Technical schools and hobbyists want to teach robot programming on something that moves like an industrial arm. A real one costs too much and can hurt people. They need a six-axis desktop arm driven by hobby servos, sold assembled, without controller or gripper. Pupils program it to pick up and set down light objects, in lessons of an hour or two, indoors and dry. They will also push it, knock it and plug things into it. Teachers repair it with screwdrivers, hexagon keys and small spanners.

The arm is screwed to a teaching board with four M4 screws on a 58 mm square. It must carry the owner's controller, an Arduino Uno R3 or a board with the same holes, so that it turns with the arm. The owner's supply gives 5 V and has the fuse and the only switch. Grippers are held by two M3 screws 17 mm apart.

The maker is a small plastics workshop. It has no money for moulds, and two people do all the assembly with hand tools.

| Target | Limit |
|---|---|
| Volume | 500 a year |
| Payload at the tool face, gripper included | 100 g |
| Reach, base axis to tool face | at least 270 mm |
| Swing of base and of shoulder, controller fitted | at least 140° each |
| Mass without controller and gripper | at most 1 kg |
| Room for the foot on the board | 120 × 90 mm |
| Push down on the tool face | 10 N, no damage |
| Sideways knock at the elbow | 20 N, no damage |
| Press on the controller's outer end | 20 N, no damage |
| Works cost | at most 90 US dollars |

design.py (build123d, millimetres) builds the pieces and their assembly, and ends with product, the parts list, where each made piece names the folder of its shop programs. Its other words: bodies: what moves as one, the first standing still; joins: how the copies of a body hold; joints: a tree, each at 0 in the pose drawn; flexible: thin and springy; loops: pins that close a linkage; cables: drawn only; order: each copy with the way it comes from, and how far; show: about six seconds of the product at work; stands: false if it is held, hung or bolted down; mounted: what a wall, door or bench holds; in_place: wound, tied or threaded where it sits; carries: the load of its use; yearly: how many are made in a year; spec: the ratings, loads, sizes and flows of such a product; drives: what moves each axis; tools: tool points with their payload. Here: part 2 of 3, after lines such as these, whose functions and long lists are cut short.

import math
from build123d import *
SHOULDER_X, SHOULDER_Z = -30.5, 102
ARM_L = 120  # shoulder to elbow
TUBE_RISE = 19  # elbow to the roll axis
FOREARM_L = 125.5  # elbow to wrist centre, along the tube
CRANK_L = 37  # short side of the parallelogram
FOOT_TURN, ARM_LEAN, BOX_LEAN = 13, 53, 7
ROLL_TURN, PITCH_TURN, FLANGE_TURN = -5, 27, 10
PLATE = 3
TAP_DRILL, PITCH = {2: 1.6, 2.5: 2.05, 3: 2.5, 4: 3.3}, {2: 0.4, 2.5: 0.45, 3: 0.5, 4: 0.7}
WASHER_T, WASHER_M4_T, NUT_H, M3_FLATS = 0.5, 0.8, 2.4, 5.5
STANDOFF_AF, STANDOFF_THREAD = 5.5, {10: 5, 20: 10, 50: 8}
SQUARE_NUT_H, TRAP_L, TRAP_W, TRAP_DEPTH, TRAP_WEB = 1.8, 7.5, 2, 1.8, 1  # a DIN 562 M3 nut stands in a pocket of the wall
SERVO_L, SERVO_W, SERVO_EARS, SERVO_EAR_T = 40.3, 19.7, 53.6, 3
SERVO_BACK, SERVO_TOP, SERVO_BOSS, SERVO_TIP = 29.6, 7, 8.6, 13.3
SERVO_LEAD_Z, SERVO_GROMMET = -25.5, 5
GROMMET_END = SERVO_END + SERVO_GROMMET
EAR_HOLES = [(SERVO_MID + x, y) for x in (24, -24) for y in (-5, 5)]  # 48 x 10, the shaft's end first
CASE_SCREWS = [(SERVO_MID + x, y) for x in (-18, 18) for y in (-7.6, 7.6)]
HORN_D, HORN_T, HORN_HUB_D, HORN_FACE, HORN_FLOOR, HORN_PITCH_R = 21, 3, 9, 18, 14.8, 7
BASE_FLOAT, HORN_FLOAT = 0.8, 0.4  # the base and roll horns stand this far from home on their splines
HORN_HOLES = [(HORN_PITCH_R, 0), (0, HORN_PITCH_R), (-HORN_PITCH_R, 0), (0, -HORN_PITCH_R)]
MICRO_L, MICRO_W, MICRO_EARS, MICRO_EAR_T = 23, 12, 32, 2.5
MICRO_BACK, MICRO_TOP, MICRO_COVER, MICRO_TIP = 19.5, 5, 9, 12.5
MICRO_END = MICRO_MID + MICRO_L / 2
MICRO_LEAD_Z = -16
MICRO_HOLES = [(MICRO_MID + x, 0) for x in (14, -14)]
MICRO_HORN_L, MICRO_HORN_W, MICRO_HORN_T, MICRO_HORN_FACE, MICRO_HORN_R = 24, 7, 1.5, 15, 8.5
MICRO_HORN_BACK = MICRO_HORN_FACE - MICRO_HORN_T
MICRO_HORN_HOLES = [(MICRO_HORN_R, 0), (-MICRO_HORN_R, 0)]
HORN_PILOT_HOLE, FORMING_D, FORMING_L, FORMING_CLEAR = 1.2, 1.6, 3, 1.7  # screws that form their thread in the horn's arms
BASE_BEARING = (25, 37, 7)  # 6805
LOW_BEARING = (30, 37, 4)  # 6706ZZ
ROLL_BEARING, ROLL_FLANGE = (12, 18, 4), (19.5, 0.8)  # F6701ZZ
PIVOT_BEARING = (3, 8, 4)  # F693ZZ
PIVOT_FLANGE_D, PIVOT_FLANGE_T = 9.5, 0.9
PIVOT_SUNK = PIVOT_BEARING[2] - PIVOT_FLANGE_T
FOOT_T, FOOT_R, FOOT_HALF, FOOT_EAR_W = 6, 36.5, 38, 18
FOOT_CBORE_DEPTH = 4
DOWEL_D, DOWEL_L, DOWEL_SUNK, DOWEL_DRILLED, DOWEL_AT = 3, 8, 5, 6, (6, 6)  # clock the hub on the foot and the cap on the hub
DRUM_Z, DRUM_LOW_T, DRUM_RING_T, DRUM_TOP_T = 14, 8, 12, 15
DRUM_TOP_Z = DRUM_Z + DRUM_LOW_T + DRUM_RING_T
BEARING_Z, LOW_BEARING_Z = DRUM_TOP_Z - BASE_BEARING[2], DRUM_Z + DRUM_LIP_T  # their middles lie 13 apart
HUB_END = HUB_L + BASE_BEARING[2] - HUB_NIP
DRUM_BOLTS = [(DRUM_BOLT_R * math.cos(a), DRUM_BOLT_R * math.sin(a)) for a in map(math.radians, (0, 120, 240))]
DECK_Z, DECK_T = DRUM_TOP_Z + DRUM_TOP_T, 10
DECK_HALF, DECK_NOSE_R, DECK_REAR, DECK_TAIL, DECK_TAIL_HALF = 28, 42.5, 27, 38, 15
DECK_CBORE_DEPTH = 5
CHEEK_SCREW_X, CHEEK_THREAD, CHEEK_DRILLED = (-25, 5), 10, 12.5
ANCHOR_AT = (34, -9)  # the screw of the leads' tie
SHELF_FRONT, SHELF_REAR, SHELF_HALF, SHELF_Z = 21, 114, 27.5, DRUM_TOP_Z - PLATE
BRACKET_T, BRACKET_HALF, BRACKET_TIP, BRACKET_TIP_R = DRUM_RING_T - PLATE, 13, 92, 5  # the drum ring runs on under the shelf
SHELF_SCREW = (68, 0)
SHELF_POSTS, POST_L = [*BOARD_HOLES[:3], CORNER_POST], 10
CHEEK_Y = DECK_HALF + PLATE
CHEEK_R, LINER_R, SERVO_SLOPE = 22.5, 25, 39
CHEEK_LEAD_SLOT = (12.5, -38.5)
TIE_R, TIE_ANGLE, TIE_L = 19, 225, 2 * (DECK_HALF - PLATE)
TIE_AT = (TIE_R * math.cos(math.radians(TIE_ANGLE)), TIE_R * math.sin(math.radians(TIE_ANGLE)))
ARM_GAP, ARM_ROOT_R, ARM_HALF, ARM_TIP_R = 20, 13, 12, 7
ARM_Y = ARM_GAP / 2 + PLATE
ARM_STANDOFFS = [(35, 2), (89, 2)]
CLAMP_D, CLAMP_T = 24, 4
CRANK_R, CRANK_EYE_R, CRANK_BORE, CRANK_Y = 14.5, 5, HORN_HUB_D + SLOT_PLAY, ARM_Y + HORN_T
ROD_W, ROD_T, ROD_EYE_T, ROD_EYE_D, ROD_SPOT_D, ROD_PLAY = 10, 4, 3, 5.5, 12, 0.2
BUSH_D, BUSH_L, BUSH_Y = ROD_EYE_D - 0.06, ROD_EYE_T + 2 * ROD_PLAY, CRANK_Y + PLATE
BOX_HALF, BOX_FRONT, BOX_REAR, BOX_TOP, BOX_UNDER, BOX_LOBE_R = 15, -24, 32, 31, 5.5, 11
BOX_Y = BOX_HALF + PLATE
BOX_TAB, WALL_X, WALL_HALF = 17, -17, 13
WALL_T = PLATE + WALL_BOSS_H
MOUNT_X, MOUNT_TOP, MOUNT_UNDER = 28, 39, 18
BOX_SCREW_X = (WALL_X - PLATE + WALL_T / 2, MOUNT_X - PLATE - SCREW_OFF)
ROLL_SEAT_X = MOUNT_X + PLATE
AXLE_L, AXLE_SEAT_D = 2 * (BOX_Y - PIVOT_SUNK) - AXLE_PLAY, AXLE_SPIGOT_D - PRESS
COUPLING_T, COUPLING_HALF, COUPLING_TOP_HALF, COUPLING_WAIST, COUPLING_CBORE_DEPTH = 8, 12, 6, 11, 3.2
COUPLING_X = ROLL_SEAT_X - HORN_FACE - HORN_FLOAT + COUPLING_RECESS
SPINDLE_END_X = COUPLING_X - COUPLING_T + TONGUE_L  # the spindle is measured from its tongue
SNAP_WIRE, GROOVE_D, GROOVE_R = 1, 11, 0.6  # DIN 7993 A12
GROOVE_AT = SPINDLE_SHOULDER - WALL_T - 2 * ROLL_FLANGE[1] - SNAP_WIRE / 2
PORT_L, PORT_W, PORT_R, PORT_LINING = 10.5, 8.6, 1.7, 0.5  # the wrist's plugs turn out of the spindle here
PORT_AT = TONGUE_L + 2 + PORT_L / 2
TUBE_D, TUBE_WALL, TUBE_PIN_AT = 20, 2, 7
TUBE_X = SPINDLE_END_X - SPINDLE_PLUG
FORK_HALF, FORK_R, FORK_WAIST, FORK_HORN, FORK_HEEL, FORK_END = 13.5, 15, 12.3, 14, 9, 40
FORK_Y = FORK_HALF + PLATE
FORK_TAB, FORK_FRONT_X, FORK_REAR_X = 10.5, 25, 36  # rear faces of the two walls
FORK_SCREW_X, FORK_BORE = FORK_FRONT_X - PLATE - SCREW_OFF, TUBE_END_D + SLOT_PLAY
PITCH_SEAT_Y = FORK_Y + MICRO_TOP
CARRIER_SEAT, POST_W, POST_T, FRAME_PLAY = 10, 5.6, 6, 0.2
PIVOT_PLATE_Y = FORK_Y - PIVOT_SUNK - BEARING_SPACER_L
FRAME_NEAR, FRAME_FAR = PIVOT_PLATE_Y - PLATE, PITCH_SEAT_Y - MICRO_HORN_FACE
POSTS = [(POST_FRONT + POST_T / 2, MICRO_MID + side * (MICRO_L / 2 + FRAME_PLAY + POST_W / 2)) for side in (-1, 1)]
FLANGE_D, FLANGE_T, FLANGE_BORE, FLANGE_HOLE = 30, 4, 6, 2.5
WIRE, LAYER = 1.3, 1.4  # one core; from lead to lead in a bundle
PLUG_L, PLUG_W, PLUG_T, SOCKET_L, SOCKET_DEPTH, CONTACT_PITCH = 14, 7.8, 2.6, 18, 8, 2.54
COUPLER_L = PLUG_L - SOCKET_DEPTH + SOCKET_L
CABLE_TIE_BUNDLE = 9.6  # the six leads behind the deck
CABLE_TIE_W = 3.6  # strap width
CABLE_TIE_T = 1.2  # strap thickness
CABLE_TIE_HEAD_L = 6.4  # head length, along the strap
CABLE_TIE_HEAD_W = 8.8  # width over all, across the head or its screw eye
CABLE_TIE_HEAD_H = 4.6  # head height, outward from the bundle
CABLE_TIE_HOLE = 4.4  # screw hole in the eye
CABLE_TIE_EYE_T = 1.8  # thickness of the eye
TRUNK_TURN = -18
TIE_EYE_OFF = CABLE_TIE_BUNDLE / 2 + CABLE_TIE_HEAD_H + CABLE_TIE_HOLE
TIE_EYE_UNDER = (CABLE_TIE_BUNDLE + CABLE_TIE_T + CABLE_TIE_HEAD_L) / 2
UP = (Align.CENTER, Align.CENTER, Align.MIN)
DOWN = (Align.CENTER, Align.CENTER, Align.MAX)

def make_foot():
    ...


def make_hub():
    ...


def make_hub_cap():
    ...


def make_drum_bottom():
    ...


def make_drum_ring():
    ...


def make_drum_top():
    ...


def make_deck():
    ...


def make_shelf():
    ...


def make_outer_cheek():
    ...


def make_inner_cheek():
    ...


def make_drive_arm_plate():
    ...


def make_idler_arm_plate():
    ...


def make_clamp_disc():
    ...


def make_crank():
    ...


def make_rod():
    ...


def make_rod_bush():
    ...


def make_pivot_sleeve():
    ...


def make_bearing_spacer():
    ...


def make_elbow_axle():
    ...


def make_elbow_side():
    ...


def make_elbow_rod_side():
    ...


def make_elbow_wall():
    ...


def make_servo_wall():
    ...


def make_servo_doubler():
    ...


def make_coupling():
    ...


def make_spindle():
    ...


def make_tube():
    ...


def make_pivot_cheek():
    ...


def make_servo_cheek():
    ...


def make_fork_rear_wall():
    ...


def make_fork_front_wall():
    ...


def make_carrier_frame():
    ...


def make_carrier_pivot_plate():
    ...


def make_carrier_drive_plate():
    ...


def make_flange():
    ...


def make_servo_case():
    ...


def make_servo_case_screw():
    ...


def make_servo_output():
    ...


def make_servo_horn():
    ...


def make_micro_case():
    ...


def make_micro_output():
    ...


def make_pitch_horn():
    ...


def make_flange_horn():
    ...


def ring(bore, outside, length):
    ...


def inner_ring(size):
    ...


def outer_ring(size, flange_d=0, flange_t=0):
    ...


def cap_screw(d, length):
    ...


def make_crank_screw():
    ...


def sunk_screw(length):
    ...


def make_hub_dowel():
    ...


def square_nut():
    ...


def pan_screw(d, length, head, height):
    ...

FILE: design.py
def button_screw(d, length):
    head, height, key = {2.5: (4.7, 1.3, 1.5), 3: (5.7, 1.65, 2)}[d]
    with BuildPart() as screw:
        with BuildSketch(Plane.XZ):
            with BuildLine():
                Polyline((0.65 * key, height), (0, height), (0, -length), (d / 2, -length), (d / 2, 0), (head / 2, 0), (head / 2, 0.25))
                RadiusArc((head / 2, 0.25), (0.65 * key, height), -d)
            make_face()
        revolve(axis=Axis.Z)
        with BuildSketch(Plane.XY.offset(height)):
            RegularPolygon(key / 2, 6, major_radius=False)
        extrude(amount=-0.6 * height, mode=Mode.SUBTRACT)
    return screw.part


def set_screw(length):
    with BuildPart() as screw:
        Cylinder(1.5, length, align=DOWN)
        with BuildSketch():
            RegularPolygon(0.75, 6, major_radius=False)
        extrude(amount=-2, mode=Mode.SUBTRACT)
    return screw.part


def hexagon(d, flats, length, collar=0):
    """A nut, or a lock nut with its collar."""
    with BuildPart() as nut:
        Cylinder(0.59 * flats, length, align=UP)
        chamfer(nut.edges().filter_by(GeomType.CIRCLE), 0.07 * flats)
        with BuildSketch():
            RegularPolygon(flats / 2, 6, major_radius=False)
        extrude(amount=length, mode=Mode.INTERSECT)
        if collar:
            with Locations((0, 0, length)):
                Cone(2.6, 2.2, collar, align=UP)
        Hole(d / 2)
    return nut.part


def make_wrist_pin():
    with BuildPart() as bolt:
        add(hexagon(2, M3_FLATS, 2))
        with Locations((0, 0, 2)):
            Cylinder(1.5, 2 + 14, align=DOWN)
    return bolt.part


def brass_hexagon(length):
    with BuildPart() as standoff:
        Cylinder(0.59 * STANDOFF_AF, length, align=UP)
        chamfer(standoff.edges().filter_by(GeomType.CIRCLE), 0.08 * STANDOFF_AF)
        with BuildSketch():
            RegularPolygon(STANDOFF_AF / 2, 6, major_radius=False, rotation=30)
        extrude(amount=length, mode=Mode.INTERSECT)
        with Locations((0, 0, 0), (0, 0, length - STANDOFF_THREAD[length])):
            Cylinder(1.5, STANDOFF_THREAD[length], align=UP, mode=Mode.SUBTRACT)
    return standoff.part


def make_snap_ring():
    with BuildPart() as snap:
        Torus(ROLL_BEARING[0] / 2, SNAP_WIRE / 2, major_angle=337)
    return snap.part


def make_port_lining():
    with BuildPart() as lining:  # a slit sleeve, put round the leads after their plugs have passed, as it lies squeezed into the port
        with BuildSketch():
            RectangleRounded(PORT_W + 0.08, PORT_L + 0.08, PORT_R)
            RectangleRounded(PORT_W - 2 * PORT_LINING, PORT_L - 2 * PORT_LINING, PORT_R - PORT_LINING, mode=Mode.SUBTRACT)
        extrude(amount=4)
    return lining.part


def make_plug():
    with BuildPart() as plug:  # three contacts at 2.54, keyed by two bevels; the lead enters at z = 0
        Box(PLUG_W, PLUG_T, PLUG_L, align=UP)
        chamfer(plug.edges().filter_by(Axis.Z).group_by(Axis.Y)[-1], 0.6)
        with Locations((0, 0, PLUG_L)), GridLocations(CONTACT_PITCH, 0, 3, 1):
            Box(1, 1, 6, align=DOWN, mode=Mode.SUBTRACT)
        with Locations((0, -PLUG_T / 2, PLUG_L / 2)), GridLocations(CONTACT_PITCH, 0, 3, 1):
            Box(1.5, 0.8, 3.5, mode=Mode.SUBTRACT)  # latch windows
    return plug.part


def make_lead_coupling():
    with BuildPart() as pair:  # a servo's plug, latched in the socket of its extension lead
        add(make_plug())
        with Locations((0, 0, PLUG_L - SOCKET_DEPTH)):
            Box(PLUG_W + 2, PLUG_T + 1.4, SOCKET_L, align=UP)
        with Locations((0, 0, COUPLER_L)), GridLocations(CONTACT_PITCH, 0, 3, 1):
            Box(1.8, 1.8, 2, align=DOWN, mode=Mode.SUBTRACT)  # the wires enter here
    return pair.part


def cable_tie(bundle, tail):
    with BuildPart() as tie:  # the bundle runs along z, the head stands at +y
        Cylinder(bundle / 2 + 1, 2.5)
        with BuildSketch(Plane.XZ.offset(-bundle / 2 - 0.4)):
            RectangleRounded(5, 4.7, 0.8)
        extrude(amount=-3.6)
        with Locations((0, bundle / 2 + 3.5, 0)):
            Box(1, tail, 2.5, align=(Align.CENTER, Align.MIN, Align.CENTER))
        Hole(bundle / 2)
    return tie.part


def make_trunk_tie():
    r = CABLE_TIE_BUNDLE / 2
    with BuildPart() as tie:
        with Locations((-r - CABLE_TIE_T / 2, 0, -r - CABLE_TIE_HEAD_H / 2)):
            Box(CABLE_TIE_HEAD_L, CABLE_TIE_HEAD_W, CABLE_TIE_HEAD_H)
            fillet(tie.edges().filter_by(Axis.Z), CABLE_TIE_HEAD_L / 5)
            fillet(tie.faces().sort_by(Axis.Z)[0].edges(), CABLE_TIE_T / 3)
            Box(CABLE_TIE_T * 2, CABLE_TIE_W + 0.6, CABLE_TIE_HEAD_H, mode=Mode.SUBTRACT)  # the slot for the tail
            Box(CABLE_TIE_T, CABLE_TIE_W, CABLE_TIE_HEAD_H)  # the tail, cut flush
        with BuildSketch(Plane.XZ):  # the strap leaves the head sideways and comes back down into it
            Circle(r + CABLE_TIE_T)
            with Locations((-(r + CABLE_TIE_T) / 2, -(r + CABLE_TIE_T) / 2)):
                Rectangle(r + CABLE_TIE_T, r + CABLE_TIE_T)
            Circle(r, mode=Mode.SUBTRACT)
            with Locations((-r / 2, -r / 2)):
                Rectangle(r, r, mode=Mode.SUBTRACT)
        extrude(amount=CABLE_TIE_W / 2, both=True)
        if CABLE_TIE_HOLE:  # the screw eye below the head, its back flush with the head's side, so that the tail runs along the wall
            with BuildSketch(Plane((-r - CABLE_TIE_T / 2 - CABLE_TIE_HEAD_L / 2, 0, -r - CABLE_TIE_HEAD_H - CABLE_TIE_HOLE), (0, 1, 0), (1, 0, 0))):
                Circle(CABLE_TIE_HOLE)
                with Locations((0, CABLE_TIE_HOLE / 2 + 0.5)):
                    Rectangle(1.4 * CABLE_TIE_HOLE, CABLE_TIE_HOLE + 1)
                Circle(CABLE_TIE_HOLE / 2, mode=Mode.SUBTRACT)
            extrude(amount=CABLE_TIE_EYE_T)
    return tie.part


# ================================================================ frames: x along the link, y across, z up
def near(y, x=0, z=0):
    """On a side face, with z toward the viewer."""
    return Pos(x, y, z) * Rot(90, 0, 0)


def far(y, x=0, z=0):
    """On a side face, with z away from the viewer."""
    return Pos(x, y, z) * Rot(-90, 0, 0)


def ahead(x):
    """On a cross face, with z toward the flange and y up."""
    return Pos(x, 0, 0) * Rot(0, -90, 0) * Rot(0, 0, -90)


def both(y, x=0, z=0):
    """Facing outward on each side."""
    return near(-y, x, z), far(y, x, z)


def spot(frame, x=0, y=0, z=0):
    return list((frame * Pos(x, y, z)).position)


def way(frame, x=0, y=0, z=0):
    return list((frame * Pos(x, y, z)).position - frame.position)


FLIP, HALF_TURN, QUARTER_TURN = Rot(180, 0, 0), Rot(0, 0, 180), Rot(0, 0, 90)
TURRET = Location()
FOOT = Rot(0, 0, FOOT_TURN)
SHOULDER = Pos(SHOULDER_X, 0, SHOULDER_Z)
ARM = SHOULDER * Rot(0, -ARM_LEAN, 0)
CRANK = SHOULDER * Rot(0, -BOX_LEAN, 0)
BOX = ARM * Pos(ARM_L, 0, 0) * Rot(0, ARM_LEAN - BOX_LEAN, 0)
ROD = CRANK * Pos(CRANK_L, 0, 0) * Rot(0, BOX_LEAN - ARM_LEAN, 0)
BOX_AXIS = BOX * Pos(0, 0, TUBE_RISE)
ROLL = BOX_AXIS * Rot(ROLL_TURN, 0, 0)
FORK = ROLL * Pos(-FOREARM_L, 0, 0)
CARRIER = FORK * Rot(0, PITCH_TURN, 0)
SPINDLE = ROLL * ahead(SPINDLE_END_X)

BASE_SERVO = Pos(0, 0, DECK_Z + DECK_T) * FLIP
SHOULDER_SERVO = SHOULDER * Rot(0, SERVO_SLOPE, 0) * far(-CHEEK_Y) * HALF_TURN
ELBOW_SERVO = SHOULDER * Rot(0, SERVO_SLOPE, 0) * near(CHEEK_Y) * HALF_TURN
ROLL_SERVO = BOX_AXIS * ahead(ROLL_SEAT_X) * Rot(0, 0, -90)
PITCH_SERVO = FORK * near(PITCH_SEAT_Y) * HALF_TURN
FLANGE_SERVO = CARRIER * ahead(-CARRIER_SEAT) * QUARTER_TURN
SERVOS = [BASE_SERVO, SHOULDER_SERVO, ELBOW_SERVO, ROLL_SERVO]
OUTPUTS = [FOOT * BASE_SERVO, ARM * far(-CHEEK_Y), CRANK * near(CHEEK_Y), ROLL * ahead(ROLL_SEAT_X)]
HORNS = [place * Pos(0, 0, off) for place, off in zip(OUTPUTS, (BASE_FLOAT, 0, 0, HORN_FLOAT))]
PITCH_HORN = CARRIER * near(PITCH_SEAT_Y)
FLANGE = FLANGE_SERVO * Rot(0, 0, FLANGE_TURN)
ROD_PINS = [CRANK * far(BUSH_Y, CRANK_L), BOX * far(BUSH_Y, CRANK_L)]
ROLL_BEARINGS = [BOX_AXIS * ahead(WALL_X - PLATE + WALL_T) * FLIP, BOX_AXIS * ahead(WALL_X - PLATE)]
TRUNK_TIE = Pos(*ANCHOR_AT, DECK_Z + DECK_T) * Rot(0, 0, TRUNK_TURN) * Plane((0, -TIE_EYE_OFF, TIE_EYE_UNDER), (0, 0, 1), (0, -1, 0)).location
PIVOTS = [ARM * near(ARM_GAP / 2 + PIVOT_SUNK), *[BOX * side for side in both(BOX_Y - PIVOT_SUNK)], FORK * near(PIVOT_SUNK - FORK_Y)]


def ears(servo, holes, z):
    """Places on the ear holes of a servo; behind the ears they face backward."""
    return [servo * Pos(x, y, z) * (FLIP if z < 0 else Location()) for x, y in holes]


# ================================================================ leads
def route(body, frame, across, *points):
    """Stations along a flat lead's way: z runs along the lead and x across it."""
    points, across, stations = [Vector(spot(frame, *p)) for p in points], Vector(way(frame, *across)), []
    chords = [(b - a).normalized() for a, b in zip(points, points[1:])]
    for point, before, after in zip(points, chords[:1] + chords, chords + chords[-1:]):
        heading = (before + after).normalized()
        across = (across - heading * across.dot(heading)).normalized()
        stations.append((body, Plane(point, across, heading).location))
    return stations


def beside(stations, x=0, y=0):
    """The same way, for a neighbour in the bundle."""
    return [(body, place * Pos(x, y)) for body, place in stations]


def lead(colours, stations):
    """Three wires side by side, as entries of the product's cables."""
    wires, across = [{"d": WIRE, "finish": colour, "through": []} for colour in colours], Vector()
    for body, place in stations:
        side = Vector(way(place, x=WIRE))
        across = -side if side.dot(across) < 0 else side
        for k, wire in enumerate(wires):
            wire["through"].append([body, list(place.position + across * (k - 1)), way(place, z=1)])
    return wires


def outlet(body, servo, x, z):
    """Where a lead leaves its servo."""
    return [(body, servo * Plane((x, 0, z), (0, 1, 0), (1, 0, 0)).location)]


def shoulder_way(servo, side):
    """Round the front of a shoulder servo, and in through the slot in its cheek."""
    x, z = SHOULDER_X + CHEEK_LEAD_SLOT[0], SHOULDER_Z + CHEEK_LEAD_SLOT[1]
    return (outlet("turret", servo, GROMMET_END, SERVO_LEAD_Z)
            + route("turret", TURRET, (1, 0, 1), (-46, side * 56, 114), (-51, side * 53, 112), (-50, side * 48, 104), (-42, side * 44, 92), (-29, side * 40, 77), (-21, side * 37, 68))[1:-1]
            + route("turret", TURRET, (1, 0, 0), (x, side * (CHEEK_Y + 1), z), (x, side * (DECK_HALF - 1), z)))


WRIST_LOOP = route("forearm", FORK, (0, 1, 0), (12, 8, 17.5), (18, 7.5, 14), (19, 4, 10), (17.5, 2, 5.5), (20, 0, 1), (27, 0, 0), (34, 0, 0))[1:-1]
PORT_X = SPINDLE_END_X - PORT_AT
TUBE_WAY = route("forearm", ROLL, (0, 1, 0), (TUBE_X - 30, 0, 0), (WALL_X + 6, 0, 0), (WALL_X + 10, 0, 0))[:2]
PORT_WAY = route("forearm", ROLL, (0, 1, 0), (PORT_X + 1, 0, -1), (PORT_X + 0.5, 0, -6), (PORT_X - 1, 0, -9))[1:2]
# Between the elbow's axle and the next standoff three leads lie side by side in a loop, which pays out for elbow and roll
ELBOW_WAY = route("elbow box", BOX, (0, 1, 0), (-3, 0, 11), (-7, 0, 4.5), (-8.5, 0, -2))[1:-1]
ELBOW_LOOP = route("upper arm", ARM, (0, 1, 0), (114, 0, 6), (112, 0, -3), (110, 0, -9), (105, 0, -11.5), (100, 0, -8), (99, 0, 0), (99, 0, 9), (95, 0, 15), (88, 0, 14.5), (82, 0, 10))[1:-1]
LOOP_PITCH = 3 * WIRE + 0.4
ARM_UPPER = route("upper arm", ARM, (0, -1, 0), (86, -1, 13), (79, -1, 8.5), (72, 0, 7))[1:-1]
COUPLERS = [ARM * Pos(0, 0, z) * ahead(70) for z in (2.2, 6.8, 11.4)]
ARM_LOWER = route("upper arm", ARM, (0, -1, 0), (42, -1, 8), (35, -2, 9), (25, -3, 9.5), (13, 1, 11), (2, 2, 12), (-6, 2, 9))[1:-1]
DECK_WAY = (route("turret", TURRET, (0, -1, 0), (-39, 2, 97), (-36.5, 2, 88), (-36.5, 5, 79), (-37, 4, 72))[1:-1]
            + route("turret", TURRET, (0, 0, -1), (-37, 3, 72), (-37, -4, 71), (-33, -14, 69), (-22, -16, 68), (8, -16, 68), (20, -17, 68))[1:-1])
TRUNK = route("turret", TURRET, (0, 0, -1), (16, -17, 65), spot(TRUNK_TIE), (43, -30, 58), (55, -39, 45), (76, -45, 32), (103, -45, 22), (121, -43, 20), (130, -40, 28), (130, -38, 36), (128, -36, 45))[1:-1]
TRUNK_SPREAD = [(2.2, LAYER), (2.6, LAYER), (3.4, LAYER), (3.8, LAYER), (3.4, LAYER), (2.6, 1.8), (3.5, 2.6), (4.6, 3.6)]
TRUNKS = [[(body, place * Pos(row * x, layer * y)) for (body, place), (x, y) in zip(TRUNK, TRUNK_SPREAD)] for row in (-1, 1) for layer in (-1, 0, 1)]
PLUGS = [trunk[-1][1] for trunk in TRUNKS]

SERVO_COLOURS = ("#8a3c20 plastic", "#e8401c plastic", "#f7941e plastic")  # ground, supply, signal
EXTENSION_COLOURS = ("#1c1c1c plastic", "#b01c24 plastic", "#ecebe6 plastic")
LEADS = [
    lead(SERVO_COLOURS, outlet("turret", BASE_SERVO, GROMMET_END, SERVO_LEAD_Z)
         + route("turret", TURRET, (0, 1, 0), (17, 0, 84), (22, -3, 81), (22, -11, 73), (27, -17, 69))[1:-1] + TRUNKS[2]),
    lead(SERVO_COLOURS, shoulder_way(SHOULDER_SERVO, -1)
         + route("turret", TURRET, (0, 0, 1), (-17, -25, 63.5), (-10, -21, 63.5), (14, -20, 64), (24, -20, 64))[1:-1] + TRUNKS[3]),
    lead(SERVO_COLOURS, shoulder_way(ELBOW_SERVO, 1)
         + route("turret", TURRET, (0, 0, 1), (-17, 26.4, 63), (-10, 26.4, 62), (14, 26, 61.5), (29, 26.5, 61.5), (38, 22, 56.5), (42, 12, 56.5), (37, 3, 64), (26, -2, 66), (23, -11, 66), (28, -17, 65))[1:-1] + TRUNKS[5]),
    lead(SERVO_COLOURS, outlet("elbow box", ROLL_SERVO, GROMMET_END, SERVO_LEAD_Z)
         + route("elbow box", BOX, (0, 1, 0), (56, 0, 1), (50, -3, -3), (38, -4, -4), (24, -5, -3), (11, -5, 2), (0, -5, 7), (-7.5, -5, 3.5))[1:-1]
         + beside(ELBOW_LOOP, x=-LOOP_PITCH) + beside(ARM_UPPER, y=-LAYER) + [("upper arm", COUPLERS[0])]),
    lead(SERVO_COLOURS, outlet("forearm", PITCH_SERVO, MICRO_END, MICRO_LEAD_Z)
         + route("forearm", FORK, (0, 0, 1), (-8, 37, 0), (-12, 34, 3), (-7, 29, 8), (2, 23, 13.5), (7, 15, 17.5), (11, 9, 17))[1:-1]
         + beside(WRIST_LOOP + TUBE_WAY + PORT_WAY + ELBOW_WAY, y=-LAYER / 2) + ELBOW_LOOP + ARM_UPPER + [("upper arm", COUPLERS[1])]),
    lead(SERVO_COLOURS, outlet("carrier", FLANGE_SERVO, MICRO_END, MICRO_LEAD_Z)
         + route("forearm", FORK, (0, 1, 0), (9, 0, 5), (7, -1, 11), (1, 0, 17), (4, 3, 22), (11, 7, 20))[1:-1]
         + beside(WRIST_LOOP + TUBE_WAY + PORT_WAY + ELBOW_WAY, y=LAYER / 2) + beside(ELBOW_LOOP, x=LOOP_PITCH) + beside(ARM_UPPER, y=LAYER) + [("upper arm", COUPLERS[2])]),
    *[lead(colours, [("upper arm", coupler * Pos(0, 0, COUPLER_L))] + beside(ARM_LOWER + DECK_WAY, y=LAYER * k) + TRUNKS[n])
      for coupler, k, n, colours in zip(COUPLERS, (-1, 0, 1), (0, 4, 1), (SERVO_COLOURS, SERVO_COLOURS, EXTENSION_COLOURS))],
]


if __name__ == "__main__":
    washer, nut, lock_nut = ring(3.2, 7, WASHER_T), hexagon(3, M3_FLATS, NUT_H), hexagon(3, M3_FLATS, NUT_H, 1.6)
    m3 = {length: cap_screw(3, length) for length in (6, 8, 10, 12, 16, 40)}
    m4 = {length: cap_screw(4, length) for length in (12, 40)}
    m2 = {length: pan_screw(2, length, 4, 1.6) for length in (5, 6, 8, 12)}
    button = {length: button_screw(3, length) for length in (8, 10)}
    standoff = {length: brass_hexagon(length) for length in STANDOFF_THREAD}
    case, case_screw, shaft, horn = make_servo_case(), make_servo_case_screw(), make_servo_output(), make_servo_horn()
    micro_case, micro_shaft, plug, lead_coupling = make_micro_case(), make_micro_output(), make_plug(), make_lead_coupling()
    outer_cheek, inner_cheek, rod_bush, dowel = make_outer_cheek(), make_inner_cheek(), make_rod_bush(), make_hub_dowel()
    crank_screw, trapped_nut, forming_screw = make_crank_screw(), square_nut(), pan_screw(FORMING_D, FORMING_L, 3, 1.1)
    pivot_inner, pivot_outer = inner_ring(PIVOT_BEARING), outer_ring(PIVOT_BEARING, PIVOT_FLANGE_D, PIVOT_FLANGE_T)
    cheek_washer, m2_nut, micro_spacer, tool_screw = ring(4.3, 9, WASHER_M4_T), hexagon(2, 4, 1.6), ring(2.2, 4, MICRO_TOP), pan_screw(3, 16, 5.6, 2.4)
    ear_head, front_ears, rear_ears = -SERVO_EAR_T - WASHER_T, EAR_HOLES[:2], EAR_HOLES[2:]
    cheek_screws = [side for x in CHEEK_SCREW_X for side in both(CHEEK_Y, x, DECK_Z + DECK_T / 2)]
    box_screws = [BOX_AXIS * side for x in BOX_SCREW_X for side in both(BOX_Y, x)]
    bearing_face, roll_sunk, on_washer = Pos(0, 0, PIVOT_BEARING[2]), Pos(0, 0, ROLL_FLANGE[1] - ROLL_BEARING[2]), Pos(0, 0, WASHER_T)
    roll_inner, roll_outer = inner_ring(ROLL_BEARING), outer_ring(ROLL_BEARING, *ROLL_FLANGE)
    anchor, in_trap = Pos(*ANCHOR_AT, DECK_Z + DECK_T + CABLE_TIE_EYE_T), Pos(0, 0, -PLATE - TRAP_WEB) * FLIP
    fork_screw = FORK * near(-FORK_Y, FORK_SCREW_X)
    pin_seats = [CRANK * near(CRANK_Y, CRANK_L), BOX * near(BOX_HALF, CRANK_L)]

    assembly = Compound(children=[
        FOOT * make_foot(),  # Foot-1
        FOOT * Pos(0, 0, FOOT_T) * make_hub(),  # Hub-1
        *[FOOT * Pos(*DOWEL_AT, FOOT_T + z) * dowel for z in (DOWEL_SUNK - DOWEL_L, HUB_END - DOWEL_SUNK)],  # Hub dowel
        FOOT * Pos(0, 0, DRUM_TOP_Z) * make_hub_cap(),  # Hub cap-1
        *[FOOT * Pos(x, y, FOOT_CBORE_DEPTH) * FLIP * m3[40] for x, y in HORN_HOLES],  # Hub screw
        Pos(0, 0, BEARING_Z) * inner_ring(BASE_BEARING),  # Base bearing inner-1
        Pos(0, 0, BEARING_Z) * outer_ring(BASE_BEARING),  # Base bearing outer-1
        Pos(0, 0, LOW_BEARING_Z) * inner_ring(LOW_BEARING),  # Low bearing inner-1
        Pos(0, 0, LOW_BEARING_Z) * outer_ring(LOW_BEARING),  # Low bearing outer-1
        Pos(0, 0, DRUM_Z) * make_drum_bottom(),  # Drum bottom-1
        Pos(0, 0, DRUM_Z + DRUM_LOW_T) * make_drum_ring(),  # Drum ring-1
        Pos(0, 0, DRUM_TOP_Z) * make_drum_top(),  # Drum top-1
        Pos(0, 0, DECK_Z) * make_deck(),  # Deck-1
        *[Pos(x, y, DECK_Z + DECK_T - DECK_CBORE_DEPTH) * m4[40] for x, y in DRUM_BOLTS],  # Drum screw
        Pos(0, 0, SHELF_Z) * make_shelf(),  # Shelf-1
        Pos(*SHELF_SCREW, SHELF_Z + PLATE) * sunk_screw(10),  # Shelf screw-1
        *[Pos(x, y, SHELF_Z + PLATE) * standoff[POST_L] for x, y in SHELF_POSTS],  # Shelf post
        Pos(*SHELF_POSTS[0], SHELF_Z - BRACKET_T) * FLIP * m3[16],  # Bracket screw-1
        *[Pos(x, y, SHELF_Z) * FLIP * m3[8] for x, y in SHELF_POSTS[1:]],  # Post screw
        anchor * washer,  # Anchor washer-1
        anchor * on_washer * m3[10],  # Anchor screw-1

        *[servo * case for servo in SERVOS],  # Servo case
        *[place * case_screw for servo in SERVOS for place in ears(servo, CASE_SCREWS, 1.2 - SERVO_BACK)],  # Servo case screw
        *[place * shaft for place in OUTPUTS],  # Servo output
        *[place * horn for place in HORNS],  # Servo horn
        HORNS[1] * Pos(0, 0, HORN_FLOOR) * m3[6],  # Horn screw-1
        *[place * washer for servo in SERVOS for place in ears(servo, EAR_HOLES, -SERVO_EAR_T)],  # Ear washer
        *[place * m3[10] for place in ears(BASE_SERVO, EAR_HOLES, ear_head) + ears(SHOULDER_SERVO, rear_ears, ear_head) + ears(ELBOW_SERVO, rear_ears, ear_head)],  # Short ear screw
        *[place * m3[12] for place in ears(SHOULDER_SERVO, front_ears, ear_head) + ears(ELBOW_SERVO, front_ears, ear_head) + ears(ROLL_SERVO, EAR_HOLES, ear_head)],  # Long ear screw
        *[place * QUARTER_TURN * nut for servo in SERVOS[1:3] for place in ears(servo, front_ears, 2 * PLATE) + ears(servo, rear_ears, PLATE)],  # Ear nut
        *[place * QUARTER_TURN * nut for place in ears(ROLL_SERVO, EAR_HOLES, 2 * PLATE)],  # Ear nut

        *[SHOULDER * near(y) * outer_cheek for y in (-DECK_HALF, CHEEK_Y)],  # Outer cheek
        *[SHOULDER * near(y) * inner_cheek for y in (-TIE_L / 2, DECK_HALF)],  # Inner cheek
        *[place * cheek_washer for place in cheek_screws],  # Cheek washer
        *[place * Pos(0, 0, WASHER_M4_T) * m4[12] for place in cheek_screws],  # Cheek screw
        SHOULDER * near(TIE_L / 2, *TIE_AT) * standoff[TIE_L],  # Cheek tie-1
        *[SHOULDER * side * m3[12] for side in both(CHEEK_Y, *TIE_AT)],  # Tie screw

        ARM * near(-ARM_GAP / 2) * make_drive_arm_plate(),  # Drive arm plate-1
        ARM * near(ARM_Y) * make_idler_arm_plate(),  # Idler arm plate-1
        ARM * far(-ARM_GAP / 2) * make_clamp_disc(),  # Clamp disc-1
        *[ARM * far(CLAMP_T - ARM_GAP / 2, x, z) * m3[10] for x, z in HORN_HOLES],  # Clamp screw
        *[ARM * near(ARM_GAP / 2, x, z) * standoff[ARM_GAP] for x, z in ARM_STANDOFFS],  # Arm standoff
        ARM * near(AXLE_L / 2, ARM_L) * make_elbow_axle(),  # Elbow axle-1
        *[ARM * side * m3[8] for x, z in ARM_STANDOFFS for side in both(ARM_Y, x, z)],  # Arm screw
        *[place * pivot_inner for place in PIVOTS],  # Pivot bearing inner
        *[place * pivot_outer for place in PIVOTS],  # Pivot bearing outer
        PIVOTS[0] * FLIP * make_pivot_sleeve(),  # Pivot sleeve-1
        PIVOTS[0] * bearing_face * m3[12],  # Pivot screw-1

        CRANK * near(BUSH_Y) * make_crank(),  # Crank-1
        *[CRANK * far(BUSH_Y, x, z) * crank_screw for x, z in HORN_HOLES],  # Crank screw
        ROD * far(BUSH_Y + ROD_PLAY) * make_rod(),  # Rod-1
        *[place * rod_bush for place in ROD_PINS],  # Rod bush
        *[place * washer for place in pin_seats + [BOX * far(BOX_Y + k * WASHER_T, CRANK_L) for k in (0, 1)]],  # Rod washer
        pin_seats[0] * on_washer * button[8],  # Crank pin-1
        pin_seats[1] * on_washer * button[10],  # Rod pin-1

        *[place * bearing_face * nut for place in PIVOTS[1:3]],  # Elbow nut
        *[place * bearing_face * Pos(0, 0, NUT_H) * m3[12] for place in PIVOTS[1:3]],  # Elbow screw
        BOX * near(-BOX_HALF) * make_elbow_side(),  # Elbow side-1
        BOX * near(BOX_Y) * make_elbow_rod_side(),  # Elbow rod side-1
        BOX_AXIS * ahead(WALL_X - PLATE) * FLIP * make_elbow_wall(),  # Elbow wall-1
        BOX_AXIS * ahead(MOUNT_X) * make_servo_wall(),  # Servo wall-1
        BOX_AXIS * ahead(ROLL_SEAT_X) * make_servo_doubler(),  # Servo doubler-1
        *[place * washer for place in box_screws],  # Washer
        *[place * on_washer * m3[10] for place in box_screws[:2]],  # Front box screw
        *[place * on_washer * m3[8] for place in box_screws[2:]],  # Rear box screw
        *[place * in_trap * trapped_nut for place in box_screws[2:]],  # Box nut

        *[place * roll_sunk * roll_inner for place in ROLL_BEARINGS],  # Roll bearing inner
        *[place * roll_sunk * roll_outer for place in ROLL_BEARINGS],  # Roll bearing outer
        SPINDLE * Pos(0, 0, GROOVE_AT) * make_snap_ring(),  # Snap ring-1
        SPINDLE * near(-2.5, 0, PORT_AT) * make_port_lining(),  # Port lining-1
        ROLL * ahead(COUPLING_X) * make_coupling(),  # Coupling-1
        *[ROLL * ahead(COUPLING_X - COUPLING_T + COUPLING_CBORE_DEPTH) * Pos(x, y) * m3[8] for x, y in HORN_HOLES[1::2]],  # Coupling screw
        SPINDLE * make_spindle(),  # Spindle-1
        ROLL * ahead(TUBE_X) * make_tube(),  # Tube-1
        ROLL * Pos(TUBE_X - TUBE_PIN_AT, 0, TUBE_D / 2 - 0.2) * set_screw(4),  # Tube screw-1

        FORK * ahead(FORK_REAR_X) * make_fork_rear_wall(),  # Fork rear wall-1
        FORK * ahead(FORK_FRONT_X) * make_fork_front_wall(),  # Fork front wall-1
        FORK * near(-FORK_HALF) * make_pivot_cheek(),  # Pivot cheek-1
        FORK * near(FORK_Y) * make_servo_cheek(),  # Servo cheek-1
        fork_screw * washer,  # Washer-5
        fork_screw * on_washer * m3[8],  # Fork screw-1
        fork_screw * in_trap * trapped_nut,  # Fork nut-1
        *[place * micro_case for place in (PITCH_SERVO, FLANGE_SERVO)],  # Micro case
        *[place * micro_shaft for place in (PITCH_HORN, FLANGE)],  # Micro output
        *[place * Pos(0, 0, MICRO_HORN_BACK) * m2[5] for place in (PITCH_HORN, FLANGE)],  # Micro horn screw
        *[place * micro_spacer for place in ears(PITCH_SERVO, MICRO_HOLES, 0)],  # Micro spacer
        ears(PITCH_SERVO, MICRO_HOLES, -MICRO_EAR_T)[0] * m2[12],  # Pitch front screw-1
        ears(PITCH_SERVO, MICRO_HOLES, -MICRO_EAR_T)[1] * m2[12],  # Pitch rear screw-1
        PITCH_SERVO * Pos(*MICRO_HOLES[0], PITCH_SEAT_Y - FORK_HALF) * QUARTER_TURN * m2_nut,  # Pitch nut-1

        PITCH_HORN * make_pitch_horn(),  # Pitch horn-1
        CARRIER * near(FRAME_FAR + PLATE) * make_carrier_drive_plate(),  # Carrier drive plate-1
        *[CARRIER * far(FRAME_FAR + PLATE, x, z) * forming_screw for x, z in MICRO_HORN_HOLES],  # Pitch horn screw
        CARRIER * far(-FRAME_NEAR) * make_carrier_frame(),  # Carrier frame-1
        *[CARRIER * far(FRAME_FAR + PLATE, *post) * m2[6] for post in POSTS],  # Drive plate screw
        *[place * m2[8] for place in ears(FLANGE_SERVO, MICRO_HOLES, 0)],  # Carrier screw
        CARRIER * near(-FRAME_NEAR) * make_carrier_pivot_plate(),  # Carrier pivot plate-1
        *[CARRIER * near(-PIVOT_PLATE_Y, *post) * button_screw(2.5, 8) for post in POSTS],  # Pivot plate screw
        CARRIER * far(-FRAME_NEAR) * QUARTER_TURN * make_wrist_pin(),  # Wrist pin-1
        CARRIER * near(-PIVOT_PLATE_Y) * make_bearing_spacer(),  # Bearing spacer-1
        PIVOTS[3] * bearing_face * lock_nut,  # Lock nut-1

        FLANGE * make_flange_horn(),  # Flange horn-1
        FLANGE * Pos(0, 0, MICRO_HORN_FACE) * make_flange(),  # Flange-1
        *[FLANGE * Pos(x, y, MICRO_HORN_BACK) * FLIP * tool_screw for x, y in MICRO_HORN_HOLES],  # Tool screw
        *[FLANGE * Pos(x, y, MICRO_HORN_FACE + FLANGE_T) * QUARTER_TURN * nut for x, y in MICRO_HORN_HOLES],  # Tool nut

        *[place * plug for place in PLUGS],  # Plug
        *[place * lead_coupling for place in COUPLERS],  # Lead coupling
        *[place * cable_tie(6, 0.6) for place in (ARM_LOWER[1][1], DECK_WAY[1][1], DECK_WAY[2][1] * HALF_TURN)],  # White tie
        TRUNK_TIE * make_trunk_tie(),  # Trunk tie-1
        WRIST_LOOP[0][1] * cable_tie(5, 3),  # Black tie-1
    ])


def some(piece, *numbers):
    """Names of copies: these numbers of a piece."""
    return [f"{piece}-{n}" for n in numbers]


def span(piece, first, last):
    return some(piece, *range(first, last + 1))


def put(copies, frame, x=0, y=0, z=0, travel=30):
    """A step of the order: these copies come in from that way of the frame."""
    return {"put": [copies] if isinstance(copies, str) else copies, "from": way(frame, x, y, z), "travel": travel}


def bolt_ears(n, screws):
    """Washers and screws come in sideways under the lead's grommet, then go home."""
    servo = SERVOS[n - 1]
    return [{"put": copies, "path": [way(servo, z=-lift), way(servo, y=40)]} for copies, lift in ((span("Ear washer", 4 * n - 3, 4 * n), 5), (screws, 13))]


def servo_unit(n):
    return [f"Servo case-{n}", f"Servo output-{n}", *span("Servo case screw", 4 * n - 3, 4 * n)]


def pivot_unit(n):
    return [f"Pivot bearing inner-{n}", f"Pivot bearing outer-{n}"]


def made(name, material="PVC", finish="#56585a plastic"):
    return {name: {"folder": name.lower().replace(" ", "_"), "material": material, "finish": finish}}


def standard(code, *names, finish="stainless steel"):
    return {name: {"bought": code, "finish": finish} for name in names}


def tapped(d, start, end):
    return {"male": False, "d": d, "pitch": PITCH[d], "from": list(start), "to": list(end)}


def shank(d, pitch, length):
    return {"male": True, "d": d, "pitch": pitch, "from": [0, 0, 0], "to": [0, 0, -length]}


def brass_standoff(length, grams):
    depth = STANDOFF_THREAD[length]
    return {"bought": f"hexagon standoff M3 x {length}, female-female, 5.5 across flats, brass", "material": "brass", "finish": "brass", "grams": grams,
            "threads": [tapped(3, (0, 0, 0), (0, 0, depth)), tapped(3, (0, 0, length), (0, 0, length - depth))]}


def hinge(name, on, moves, frame, axis, limits=None, **more):
    return {"name": name, "type": "hinge", "on": on, "moves": moves, "at": spot(frame), "axis": way(frame, *axis), **({"range": limits} if limits else {}), **more}


PALE = "#b4b6b5 plastic"
STANDARD_SERVO = "hobby servo standard 55 g, MG996R class, metal gears, 4.8 to 7.2 V, 0.92 N m at 4.8 V"
MICRO_SERVO = "hobby servo micro 9 g, SG90 class, 4.8 to 6 V, 0.18 N m"
PIVOT_NAME = "flanged ball bearing F693ZZ 3 x 8 x 4"
ROLL_NAME = "flanged ball bearing F6701ZZ 12 x 18 x 4"
LOW_NAME = "ball bearing 6706ZZ 30 x 37 x 4"
X, Y, Z = (1, 0, 0), (0, 1, 0), (0, 0, 1)

product = {
    "name": "Six-axis desktop servo arm",
    "yearly": 500,
    "pieces": {
        **made("Foot"), **made("Hub"), **made("Hub cap"),
        **made("Drum bottom", finish=PALE), **made("Drum ring", finish=PALE), **made("Drum top", finish=PALE), **made("Deck", finish="#8c8e8e plastic"), **made("Shelf"),
        **made("Outer cheek"), **made("Inner cheek"), **made("Drive arm plate"), **made("Idler arm plate"), **made("Clamp disc"), **made("Crank"), **made("Rod"),
        **made("Rod bush", "brass C360", "brass"), **made("Pivot sleeve", "brass C360", "brass"), **made("Bearing spacer", "brass C360", "brass"),
        **made("Elbow axle", "aluminium 6061-T6", "aluminium"), **made("Elbow side"), **made("Elbow rod side"), **made("Elbow wall"), **made("Servo wall"), **made("Servo doubler"),
        **made("Coupling", finish="#8c8e8e plastic"), **made("Spindle", "aluminium 6061-T6", "aluminium"), **made("Tube", finish="#f4efe2 plastic"),
        **made("Fork rear wall"), **made("Fork front wall"), **made("Pivot cheek"), **made("Servo cheek"),
        **made("Carrier frame", finish="#77797a plastic"), **made("Carrier pivot plate"), **made("Carrier drive plate"), **made("Flange", finish="#6c7074 plastic"),

        "Servo case": {"bought": STANDARD_SERVO, "material": "pa6, glass-filled", "finish": "black plastic", "grams": 52},
        "Servo case screw": {"bought": STANDARD_SERVO, "material": "steel", "finish": "zinc steel", "grams": 0.45},
        "Servo output": {"bought": STANDARD_SERVO, "material": "brass", "finish": "brass", "grams": 1.2, "threads": [tapped(3, (0, 0, SERVO_TIP), (0, 0, SERVO_TIP - 6))]},
        "Servo horn": {"bought": "round horn 21 x 3, 25-tooth spline, 4 x M3 on 14, aluminium", "material": "aluminium", "finish": "aluminium", "grams": 3,
                       "threads": [tapped(3, (x, y, HORN_FACE), (x, y, HORN_FACE - HORN_T)) for x, y in HORN_HOLES]},
        "Micro case": {"bought": MICRO_SERVO, "material": "pc", "finish": "#1c2f9c plastic", "grams": 8.7},
        "Micro output": {"bought": MICRO_SERVO, "material": "pom", "finish": "white plastic", "grams": 0.3, "threads": [tapped(2, (0, 0, MICRO_TIP), (0, 0, MICRO_TIP - 5))]},
        "Pitch horn": {"bought": "two-arm horn 24 x 7, 21-tooth spline, nylon", "material": "pa6", "finish": "white plastic", "grams": 0.4},
        "Flange horn": {"bought": "two-arm horn 24 x 7, 21-tooth spline, 2 x 3.2 on 17, nylon", "material": "pa6", "finish": "white plastic", "grams": 0.4},

        **standard("BEARING 6805", "Base bearing inner", "Base bearing outer", finish="steel"),
        "Low bearing inner": {"bought": LOW_NAME, "material": "bearing steel", "finish": "steel", "grams": 3.3},
        "Low bearing outer": {"bought": LOW_NAME, "material": "bearing steel", "finish": "steel", "grams": 5},
        "Roll bearing inner": {"bought": ROLL_NAME, "material": "bearing steel", "finish": "steel", "grams": 1.2},
        "Roll bearing outer": {"bought": ROLL_NAME, "material": "bearing steel", "finish": "steel", "grams": 2.1},
        "Pivot bearing inner": {"bought": PIVOT_NAME, "material": "bearing steel", "finish": "steel", "grams": 0.25},
        "Pivot bearing outer": {"bought": PIVOT_NAME, "material": "bearing steel", "finish": "steel", "grams": 0.7},
        "Snap ring": {"bought": "round wire snap ring DIN 7993 A12, on a shaft 12, wire 1", "material": "spring steel", "finish": "steel, oiled", "grams": 0.22, "flexible": True},
        "Port lining": {"bought": "silicone sleeve 11.5 x 0.5, slit, cut to 4", "material": "silicone", "finish": "black rubber", "grams": 0.08},
        "Micro spacer": {"bought": "round spacer M2 x 5, bore 2.2, outside 4, nylon", "material": "pa6", "finish": "natural white nylon", "grams": 0.05},
        "Shelf post": brass_standoff(POST_L, 1.76), "Arm standoff": brass_standoff(ARM_GAP, 3.52), "Cheek tie": brass_standoff(TIE_L, 10.4),

        **standard("ISO4762 M4x40", "Drum screw", finish="blackened steel"), **standard("ISO4762 M4x12", "Cheek screw", finish="blackened steel"),
        **standard("ISO4762 M3x40", "Hub screw"), **standard("ISO4762 M3x16", "Bracket screw"), **standard("ISO10642 M3x10", "Shelf screw", finish="blackened steel"),
        **standard("ISO4762 M3x12", "Long ear screw", "Tie screw", "Pivot screw", "Elbow screw"),
        **standard("ISO4762 M3x10", "Short ear screw", "Anchor screw", "Clamp screw", "Front box screw"),
        **standard("ISO4762 M3x8", "Post screw", "Arm screw", "Rear box screw", "Coupling screw", "Fork screw"), **standard("ISO4762 M3x6", "Horn screw"),
        **standard("ISO7380 M3x8", "Crank pin"), **standard("ISO7380 M3x10", "Rod pin"), **standard("ISO4017 M3x14", "Wrist pin"), **standard("ISO2338 3x8", "Hub dowel"),
        **standard("ISO7045 M3x16", "Tool screw"), **standard("ISO7380 M2.5x8", "Pivot plate screw"), **standard("ISO4026 M3x4", "Tube screw"),
        **standard("ISO7045 M2x5", "Micro horn screw"), **standard("ISO7045 M2x6", "Drive plate screw"), **standard("ISO7045 M2x8", "Carrier screw"),
        **standard("ISO7045 M2x12", "Pitch front screw", "Pitch rear screw"),
        **standard("ISO4032 M3", "Ear nut", "Elbow nut", "Tool nut"), **standard("ISO10511 M3", "Lock nut"), **standard("ISO4032 M2", "Pitch nut"),
        **standard("ISO7089 M3", "Ear washer", "Anchor washer", "Rod washer", "Washer"), **standard("ISO7089 M4", "Cheek washer"),
        "Crank screw": {"bought": "socket cap screw M3 x 6 with small low head 4.5 x 2", "material": "stainless steel", "finish": "stainless steel", "grams": 0.5,
                        "threads": [shank(3, PITCH[3], PLATE + HORN_T)]},
        "Pitch horn screw": {"bought": "thread-forming screw for plastics 1.6 x 3, pan head, flat end", "material": "steel", "finish": "zinc steel", "grams": 0.08,
                             "threads": [shank(FORMING_D, -0.5, FORMING_L)]},
        **{name: {"bought": "square nut DIN 562 M3", "material": "stainless steel", "finish": "stainless steel", "grams": 0.35, "threads": [tapped(3, (0, 0, 0), (0, 0, SQUARE_NUT_H))]}
           for name in ("Box nut", "Fork nut")},

        "Plug": {"bought": "servo plug, 3 contacts at 2.54, 3 A, keyed", "material": "pa66", "finish": "black plastic", "grams": 0.4},
        "Lead coupling": {"bought": "servo plug in its extension socket, 3 contacts at 2.54, 3 A, keyed", "material": "pa66", "finish": "black plastic", "grams": 1.1},
        **{name: {"bought": "nylon cable tie 2.5 wide, cut off", "material": "pa66", "finish": finish, "grams": 0.1, "flexible": True}
           for name, finish in (("White tie", "white plastic"), ("Black tie", "black plastic"))},
        "Trunk tie": {"bought": "nylon cable tie 3.6 wide with a screw eye, 180 N, drawn round 9.6", "material": "pa66", "finish": "natural white nylon", "grams": 0.81},
    },
    # Plugs, lead couplings and plain ties hang in their leads; each is listed with the nearest link
    "bodies": {
        "foot": ["Foot-1", "Hub-1", *span("Hub dowel", 1, 2), "Hub cap-1", *span("Hub screw", 1, 4), "Base bearing inner-1", "Low bearing inner-1", "Servo output-1", "Servo horn-1"],
        "turret": ["Base bearing outer-1", "Low bearing outer-1", "Drum bottom-1", "Drum ring-1", "Drum top-1", "Deck-1", *span("Drum screw", 1, 3),
                   "Shelf-1", "Shelf screw-1", "Bracket screw-1", *span("Shelf post", 1, 4), *span("Post screw", 1, 3), "Anchor washer-1", "Anchor screw-1",
                   *span("Servo case", 1, 3), *span("Servo case screw", 1, 12), *span("Ear washer", 1, 12), *span("Short ear screw", 1, 8), *span("Long ear screw", 1, 4), *span("Ear nut", 1, 8),
                   *span("Outer cheek", 1, 2), *span("Inner cheek", 1, 2), *span("Cheek washer", 1, 4), *span("Cheek screw", 1, 4), "Cheek tie-1", *span("Tie screw", 1, 2),
                   *span("Plug", 1, 6), *span("White tie", 2, 3), "Trunk tie-1"],
        "upper arm": ["Servo output-2", "Servo horn-2", "Horn screw-1", "Drive arm plate-1", "Idler arm plate-1", "Clamp disc-1", *span("Clamp screw", 1, 4), *span("Arm standoff", 1, 2), *span("Arm screw", 1, 4),
                      "Pivot bearing outer-1", *span("Pivot bearing inner", 2, 3), "Elbow axle-1", *span("Elbow nut", 1, 2), *span("Elbow screw", 1, 2),
                      *span("Lead coupling", 1, 3), "White tie-1"],
        "crank": ["Servo output-3", "Servo horn-3", "Crank-1", *span("Crank screw", 1, 4), "Pivot bearing inner-1", "Pivot sleeve-1", "Pivot screw-1", "Rod bush-1", "Rod washer-1", "Crank pin-1"],
        "rod": ["Rod-1"],
        "elbow box": ["Elbow side-1", "Elbow rod side-1", "Elbow wall-1", "Servo wall-1", "Servo doubler-1", *span("Washer", 1, 4), *span("Front box screw", 1, 2), *span("Rear box screw", 1, 2), *span("Box nut", 1, 2),
                      *span("Pivot bearing outer", 2, 3), *span("Roll bearing outer", 1, 2), "Rod bush-2", *span("Rod washer", 2, 4), "Rod pin-1",
                      "Servo case-4", *span("Servo case screw", 13, 16), *span("Ear washer", 13, 16), *span("Long ear screw", 5, 8), *span("Ear nut", 9, 12)],
        "forearm": ["Servo output-4", "Servo horn-4", "Coupling-1", *span("Coupling screw", 1, 2), "Spindle-1", *span("Roll bearing inner", 1, 2), "Snap ring-1", "Port lining-1", "Tube-1", "Tube screw-1",
                    "Fork rear wall-1", "Fork front wall-1", "Pivot cheek-1", "Servo cheek-1", "Washer-5", "Fork screw-1", "Fork nut-1", "Pivot bearing outer-4",
                    "Micro case-1", *span("Micro spacer", 1, 2), "Pitch front screw-1", "Pitch rear screw-1", "Pitch nut-1", "Black tie-1"],
        "carrier": ["Micro output-1", "Pitch horn-1", *span("Pitch horn screw", 1, 2), "Micro horn screw-1", "Carrier drive plate-1", "Carrier frame-1", *span("Drive plate screw", 1, 2), *span("Carrier screw", 1, 2), "Micro case-2",
                    "Carrier pivot plate-1", *span("Pivot plate screw", 1, 2), "Wrist pin-1", "Bearing spacer-1", "Pivot bearing inner-4", "Lock nut-1"],
        "flange": ["Micro output-2", "Flange horn-1", "Micro horn screw-2", "Flange-1", *span("Tool screw", 1, 2), *span("Tool nut", 1, 2)],
    },
    # Each pressed bearing is also trapped by its flange or a shoulder. The fork's walls take PVC cement, on the tube and in the servo cheek.
    # Screws in metal threads go in with thread lock, which is kept off the plastics.
    # The base and the forearm each run in two ball bearings, and carry their horn on a pilot. Their servos are plugged in last and centre
    # themselves on it before the ears are screwed down. These two splines pass torque only and float endways, so they have no centre screw.
    "joins": [
        ["Base bearing outer-1", "Drum ring-1", "press"], ["Low bearing outer-1", "Drum bottom-1", "press"],
        ["Hub dowel-1", "Hub-1", "press"], ["Hub dowel-2", "Hub-1", "press"],
        ["Elbow axle-1", "Drive arm plate-1", "press"], ["Elbow axle-1", "Idler arm plate-1", "press"],
        ["Pivot bearing outer-1", "Idler arm plate-1", "press"], ["Pivot bearing outer-2", "Elbow side-1", "press"],
        ["Pivot bearing outer-3", "Elbow rod side-1", "press"], ["Pivot bearing outer-4", "Pivot cheek-1", "press"],
        ["Roll bearing outer-1", "Elbow wall-1", "press"], ["Roll bearing outer-2", "Elbow wall-1", "press"],
        ["Fork rear wall-1", "Tube-1", "glue"], ["Fork front wall-1", "Tube-1", "glue"],
        ["Fork rear wall-1", "Servo cheek-1", "glue"], ["Fork front wall-1", "Servo cheek-1", "glue"],
        ["Tube-1", "Spindle-1", "press"], ["Coupling-1", "Spindle-1", "press"],
        ["Snap ring-1", "Spindle-1", "snap"], ["Port lining-1", "Spindle-1", "press"],
    ],
    # Crank and rod pin follow through the loop and are given no range. The crank turns by shoulder plus elbow,
    # and the controller keeps that sum within its servo's 180 degrees, from -102 to 78
    # Past a lean of 55 it ends that sum at 70, before the rod meets the deck.
    # With a board on the shelf and plugs standing in it, the controller also ends the shoulder's lean at 45.
    "joints": [
        hinge("base", "foot", "turret", Pos(0, 0, DRUM_TOP_Z), Z, [FOOT_TURN - 90, FOOT_TURN + 90]),
        hinge("shoulder", "turret", "upper arm", SHOULDER, Y, [-112, 58], after={"elbow": 10}),
        hinge("crank", "turret", "crank", SHOULDER, Y),
        hinge("elbow", "upper arm", "elbow box", BOX, Y, [-30, 104], after={"shoulder": -26}),
        hinge("rod pin", "crank", "rod", ROD * Pos(0, BUSH_Y + BUSH_L / 2, 0), Y),
        hinge("forearm roll", "elbow box", "forearm", ROLL, X, [-ROLL_TURN - 90, -ROLL_TURN + 90]),
        hinge("wrist pitch", "forearm", "carrier", FORK, Y, [-PITCH_TURN - 72, -PITCH_TURN + 108]),
        hinge("flange roll", "carrier", "flange", FLANGE * Pos(0, 0, MICRO_HORN_FACE), Z, [-FLANGE_TURN - 90, -FLANGE_TURN + 90]),
    ],
    "loops": [{"between": ["rod", "elbow box"], "at": spot(BOX, CRANK_L, BUSH_Y + BUSH_L / 2), "axis": list(Y)}],
    # Peak is the stall torque at 4.8 V; rated is that over 2.5. The elbow's servo stands on the turret and works through crank and rod.
    # With the arm level and 100 g on the flange, the shoulder's servo bears 0.37 N m, all that it gives for long, and the elbow's 0.2.
    "drives": [
        *[{"joint": joint, "by": some("Servo case", n) + some("Servo output", n), "rated": 0.37, "peak": 0.92, "speed": 353, "brake": False,
           **({"with": "shoulder"} if joint == "elbow" else {})} for n, joint in enumerate(("base", "shoulder", "elbow", "forearm roll"), 1)],
        *[{"joint": joint, "by": some("Micro case", n) + some("Micro output", n), "rated": 0.07, "peak": 0.18, "speed": 600, "brake": False}
          for n, joint in enumerate(("wrist pitch", "flange roll"), 1)],
    ],
    "tools": [{"on": "Flange-1", "at": spot(FLANGE, z=MICRO_HORN_FACE + FLANGE_T), "payload_kg": 0.1}],
    # One rail: 5 V from the owner's supply, through the owner's controller on the shelf; neither is sold with the arm.
    # The supply needs a 5 A fuse and a latching switch, which is the only stop. The servos draw 2.4 A running and 11.4 A all stalled.
    # Each holds its own driver and potentiometer, and has no brake: the arm sags without power.
    # A lead carries signal, 5 V and ground in 22 AWG wire, 3 A, and ends in a plug beside the shelf:
    #   base 2.5 A: Plug-3; shoulder 2.5 A: Plug-4; elbow 2.5 A: Plug-6;
    #   forearm roll 2.5 A: Lead coupling-1, Plug-1; wrist pitch 0.7 A: Lead coupling-2, Plug-5; flange roll 0.7 A: Lead coupling-3, Plug-2.
    # The wrist's two plugs pass the tube, the spindle and its port whole, one after the other. Each flat lead is drawn as three wires
    "cables": [wire for wires in LEADS for wire in wires],
    "order": [
        {"group": "hub", "steps": [{"put": ["Hub-1"]}, put("Hub dowel-1", TURRET, z=-1), put("Hub dowel-2", TURRET, z=1)]},
        {"group": "low disc", "steps": [{"put": ["Drum bottom-1"]}, put(["Low bearing inner-1", "Low bearing outer-1"], TURRET, z=1)]},
        {"group": "bearing disc", "steps": [
            {"put": ["Drum ring-1"]}, put(["Base bearing inner-1", "Base bearing outer-1"], TURRET, z=1),
            put("Shelf-1", TURRET, z=1), put("Shelf screw-1", TURRET, z=1),
            put(span("Shelf post", 1, 4), TURRET, z=1), put(["Bracket screw-1", *span("Post screw", 1, 3)], TURRET, z=-1)]},
        {"group": "drum", "steps": [
            {"put": ["Foot-1"]}, put("@hub", TURRET, z=1), put("@low disc", TURRET, z=1), put("@bearing disc", TURRET, z=1),
            put("Hub cap-1", TURRET, z=1), put("Servo horn-1", TURRET, z=1), put(span("Hub screw", 1, 4), TURRET, z=-1, travel=50),
            put("Drum top-1", TURRET, z=1), put("Deck-1", TURRET, z=1), put(span("Drum screw", 1, 3), TURRET, z=1, travel=50),
            put(servo_unit(1), TURRET, z=1), *bolt_ears(1, span("Short ear screw", 1, 4)),
            put("Trunk tie-1", TURRET, z=1), put("Anchor washer-1", TURRET, z=1), put("Anchor screw-1", TURRET, z=1)]},
        {"put": ["@drum"]},

        {"group": "drive plate", "steps": [{"put": ["Drive arm plate-1"]}, put("Elbow axle-1", TURRET, y=1)]},
        {"group": "shoulder side", "steps": [
            {"put": ["Outer cheek-1"]}, put("Inner cheek-1", TURRET, y=1), put(servo_unit(2), TURRET, y=-1),
            *bolt_ears(2, span("Long ear screw", 1, 2) + span("Short ear screw", 5, 6)), put(span("Ear nut", 1, 4), TURRET, y=1),
            put("Servo horn-2", TURRET, y=1), put("Horn screw-1", TURRET, y=1),
            put("@drive plate", TURRET, y=1), put("Clamp disc-1", TURRET, y=1), put(span("Clamp screw", 1, 4), TURRET, y=1),
            put(span("Arm standoff", 1, 2), TURRET, y=1), put(some("Arm screw", 1, 3), TURRET, y=-1),
            put("Cheek tie-1", TURRET, y=1), put("Tie screw-1", TURRET, y=-1)]},
        put("@shoulder side", TURRET, z=1, travel=60),
        put(some("Cheek washer", 1, 3), TURRET, y=-1), put(some("Cheek screw", 1, 3), TURRET, y=-1),

        {"group": "crank", "steps": [
            {"put": ["Servo horn-3"]}, put("Crank-1", TURRET, y=1), put(span("Crank screw", 1, 4), TURRET, y=1)]},
        {"group": "idler plate", "steps": [{"put": ["Idler arm plate-1"]}, put(pivot_unit(1), TURRET, y=-1)]},
        {"group": "elbow side", "steps": [
            {"put": ["Outer cheek-2"]}, put("Inner cheek-2", TURRET, y=-1), put(servo_unit(3), TURRET, y=1),
            *bolt_ears(3, span("Long ear screw", 3, 4) + span("Short ear screw", 7, 8)), put(span("Ear nut", 5, 8), TURRET, y=-1),
            put("@crank", TURRET, y=-1), put("Pivot sleeve-1", TURRET, y=-1),
            put("@idler plate", TURRET, y=-1), put("Pivot screw-1", TURRET, y=-1)]},
        put("@elbow side", TURRET, y=1, travel=50),
        put(some("Cheek washer", 2, 4), TURRET, y=1), put(some("Cheek screw", 2, 4) + some("Arm screw", 2, 4) + ["Tie screw-2"], TURRET, y=1),

        {"group": "flange", "steps": [
            {"put": ["Flange-1"]}, put("Flange horn-1", FLANGE, z=-1), put(span("Tool screw", 1, 2), FLANGE, z=-1), put(span("Tool nut", 1, 2), FLANGE, z=1)]},
        {"group": "horn plate", "steps": [{"put": ["Carrier drive plate-1"]}, put("Pitch horn-1", FORK, y=-1), put(span("Pitch horn screw", 1, 2), FORK, y=1)]},
        # The flange servo goes into the frame from its open side, since its lead can't pass between the case and a post.
        {"group": "carrier", "steps": [
            {"put": ["Carrier frame-1"]}, put(["Micro case-2", "Micro output-2"], FORK, y=1), put(span("Carrier screw", 1, 2), FLANGE_SERVO, z=1)]},
        {"group": "pivot plate", "steps": [{"put": ["Carrier pivot plate-1"]}, put("Wrist pin-1", FORK, y=1)]},
        {"group": "pivot cheek", "steps": [{"put": ["Pivot cheek-1"]}, put(pivot_unit(4), FORK, y=-1)]},
        # The cheek's slots space and square both walls; the tube's shoulder stops them, and its notch clocks them.
        {"group": "fork", "steps": [{"put": ["Servo cheek-1"]}, put(["Fork rear wall-1", "Fork front wall-1"], FORK, y=-1)]},
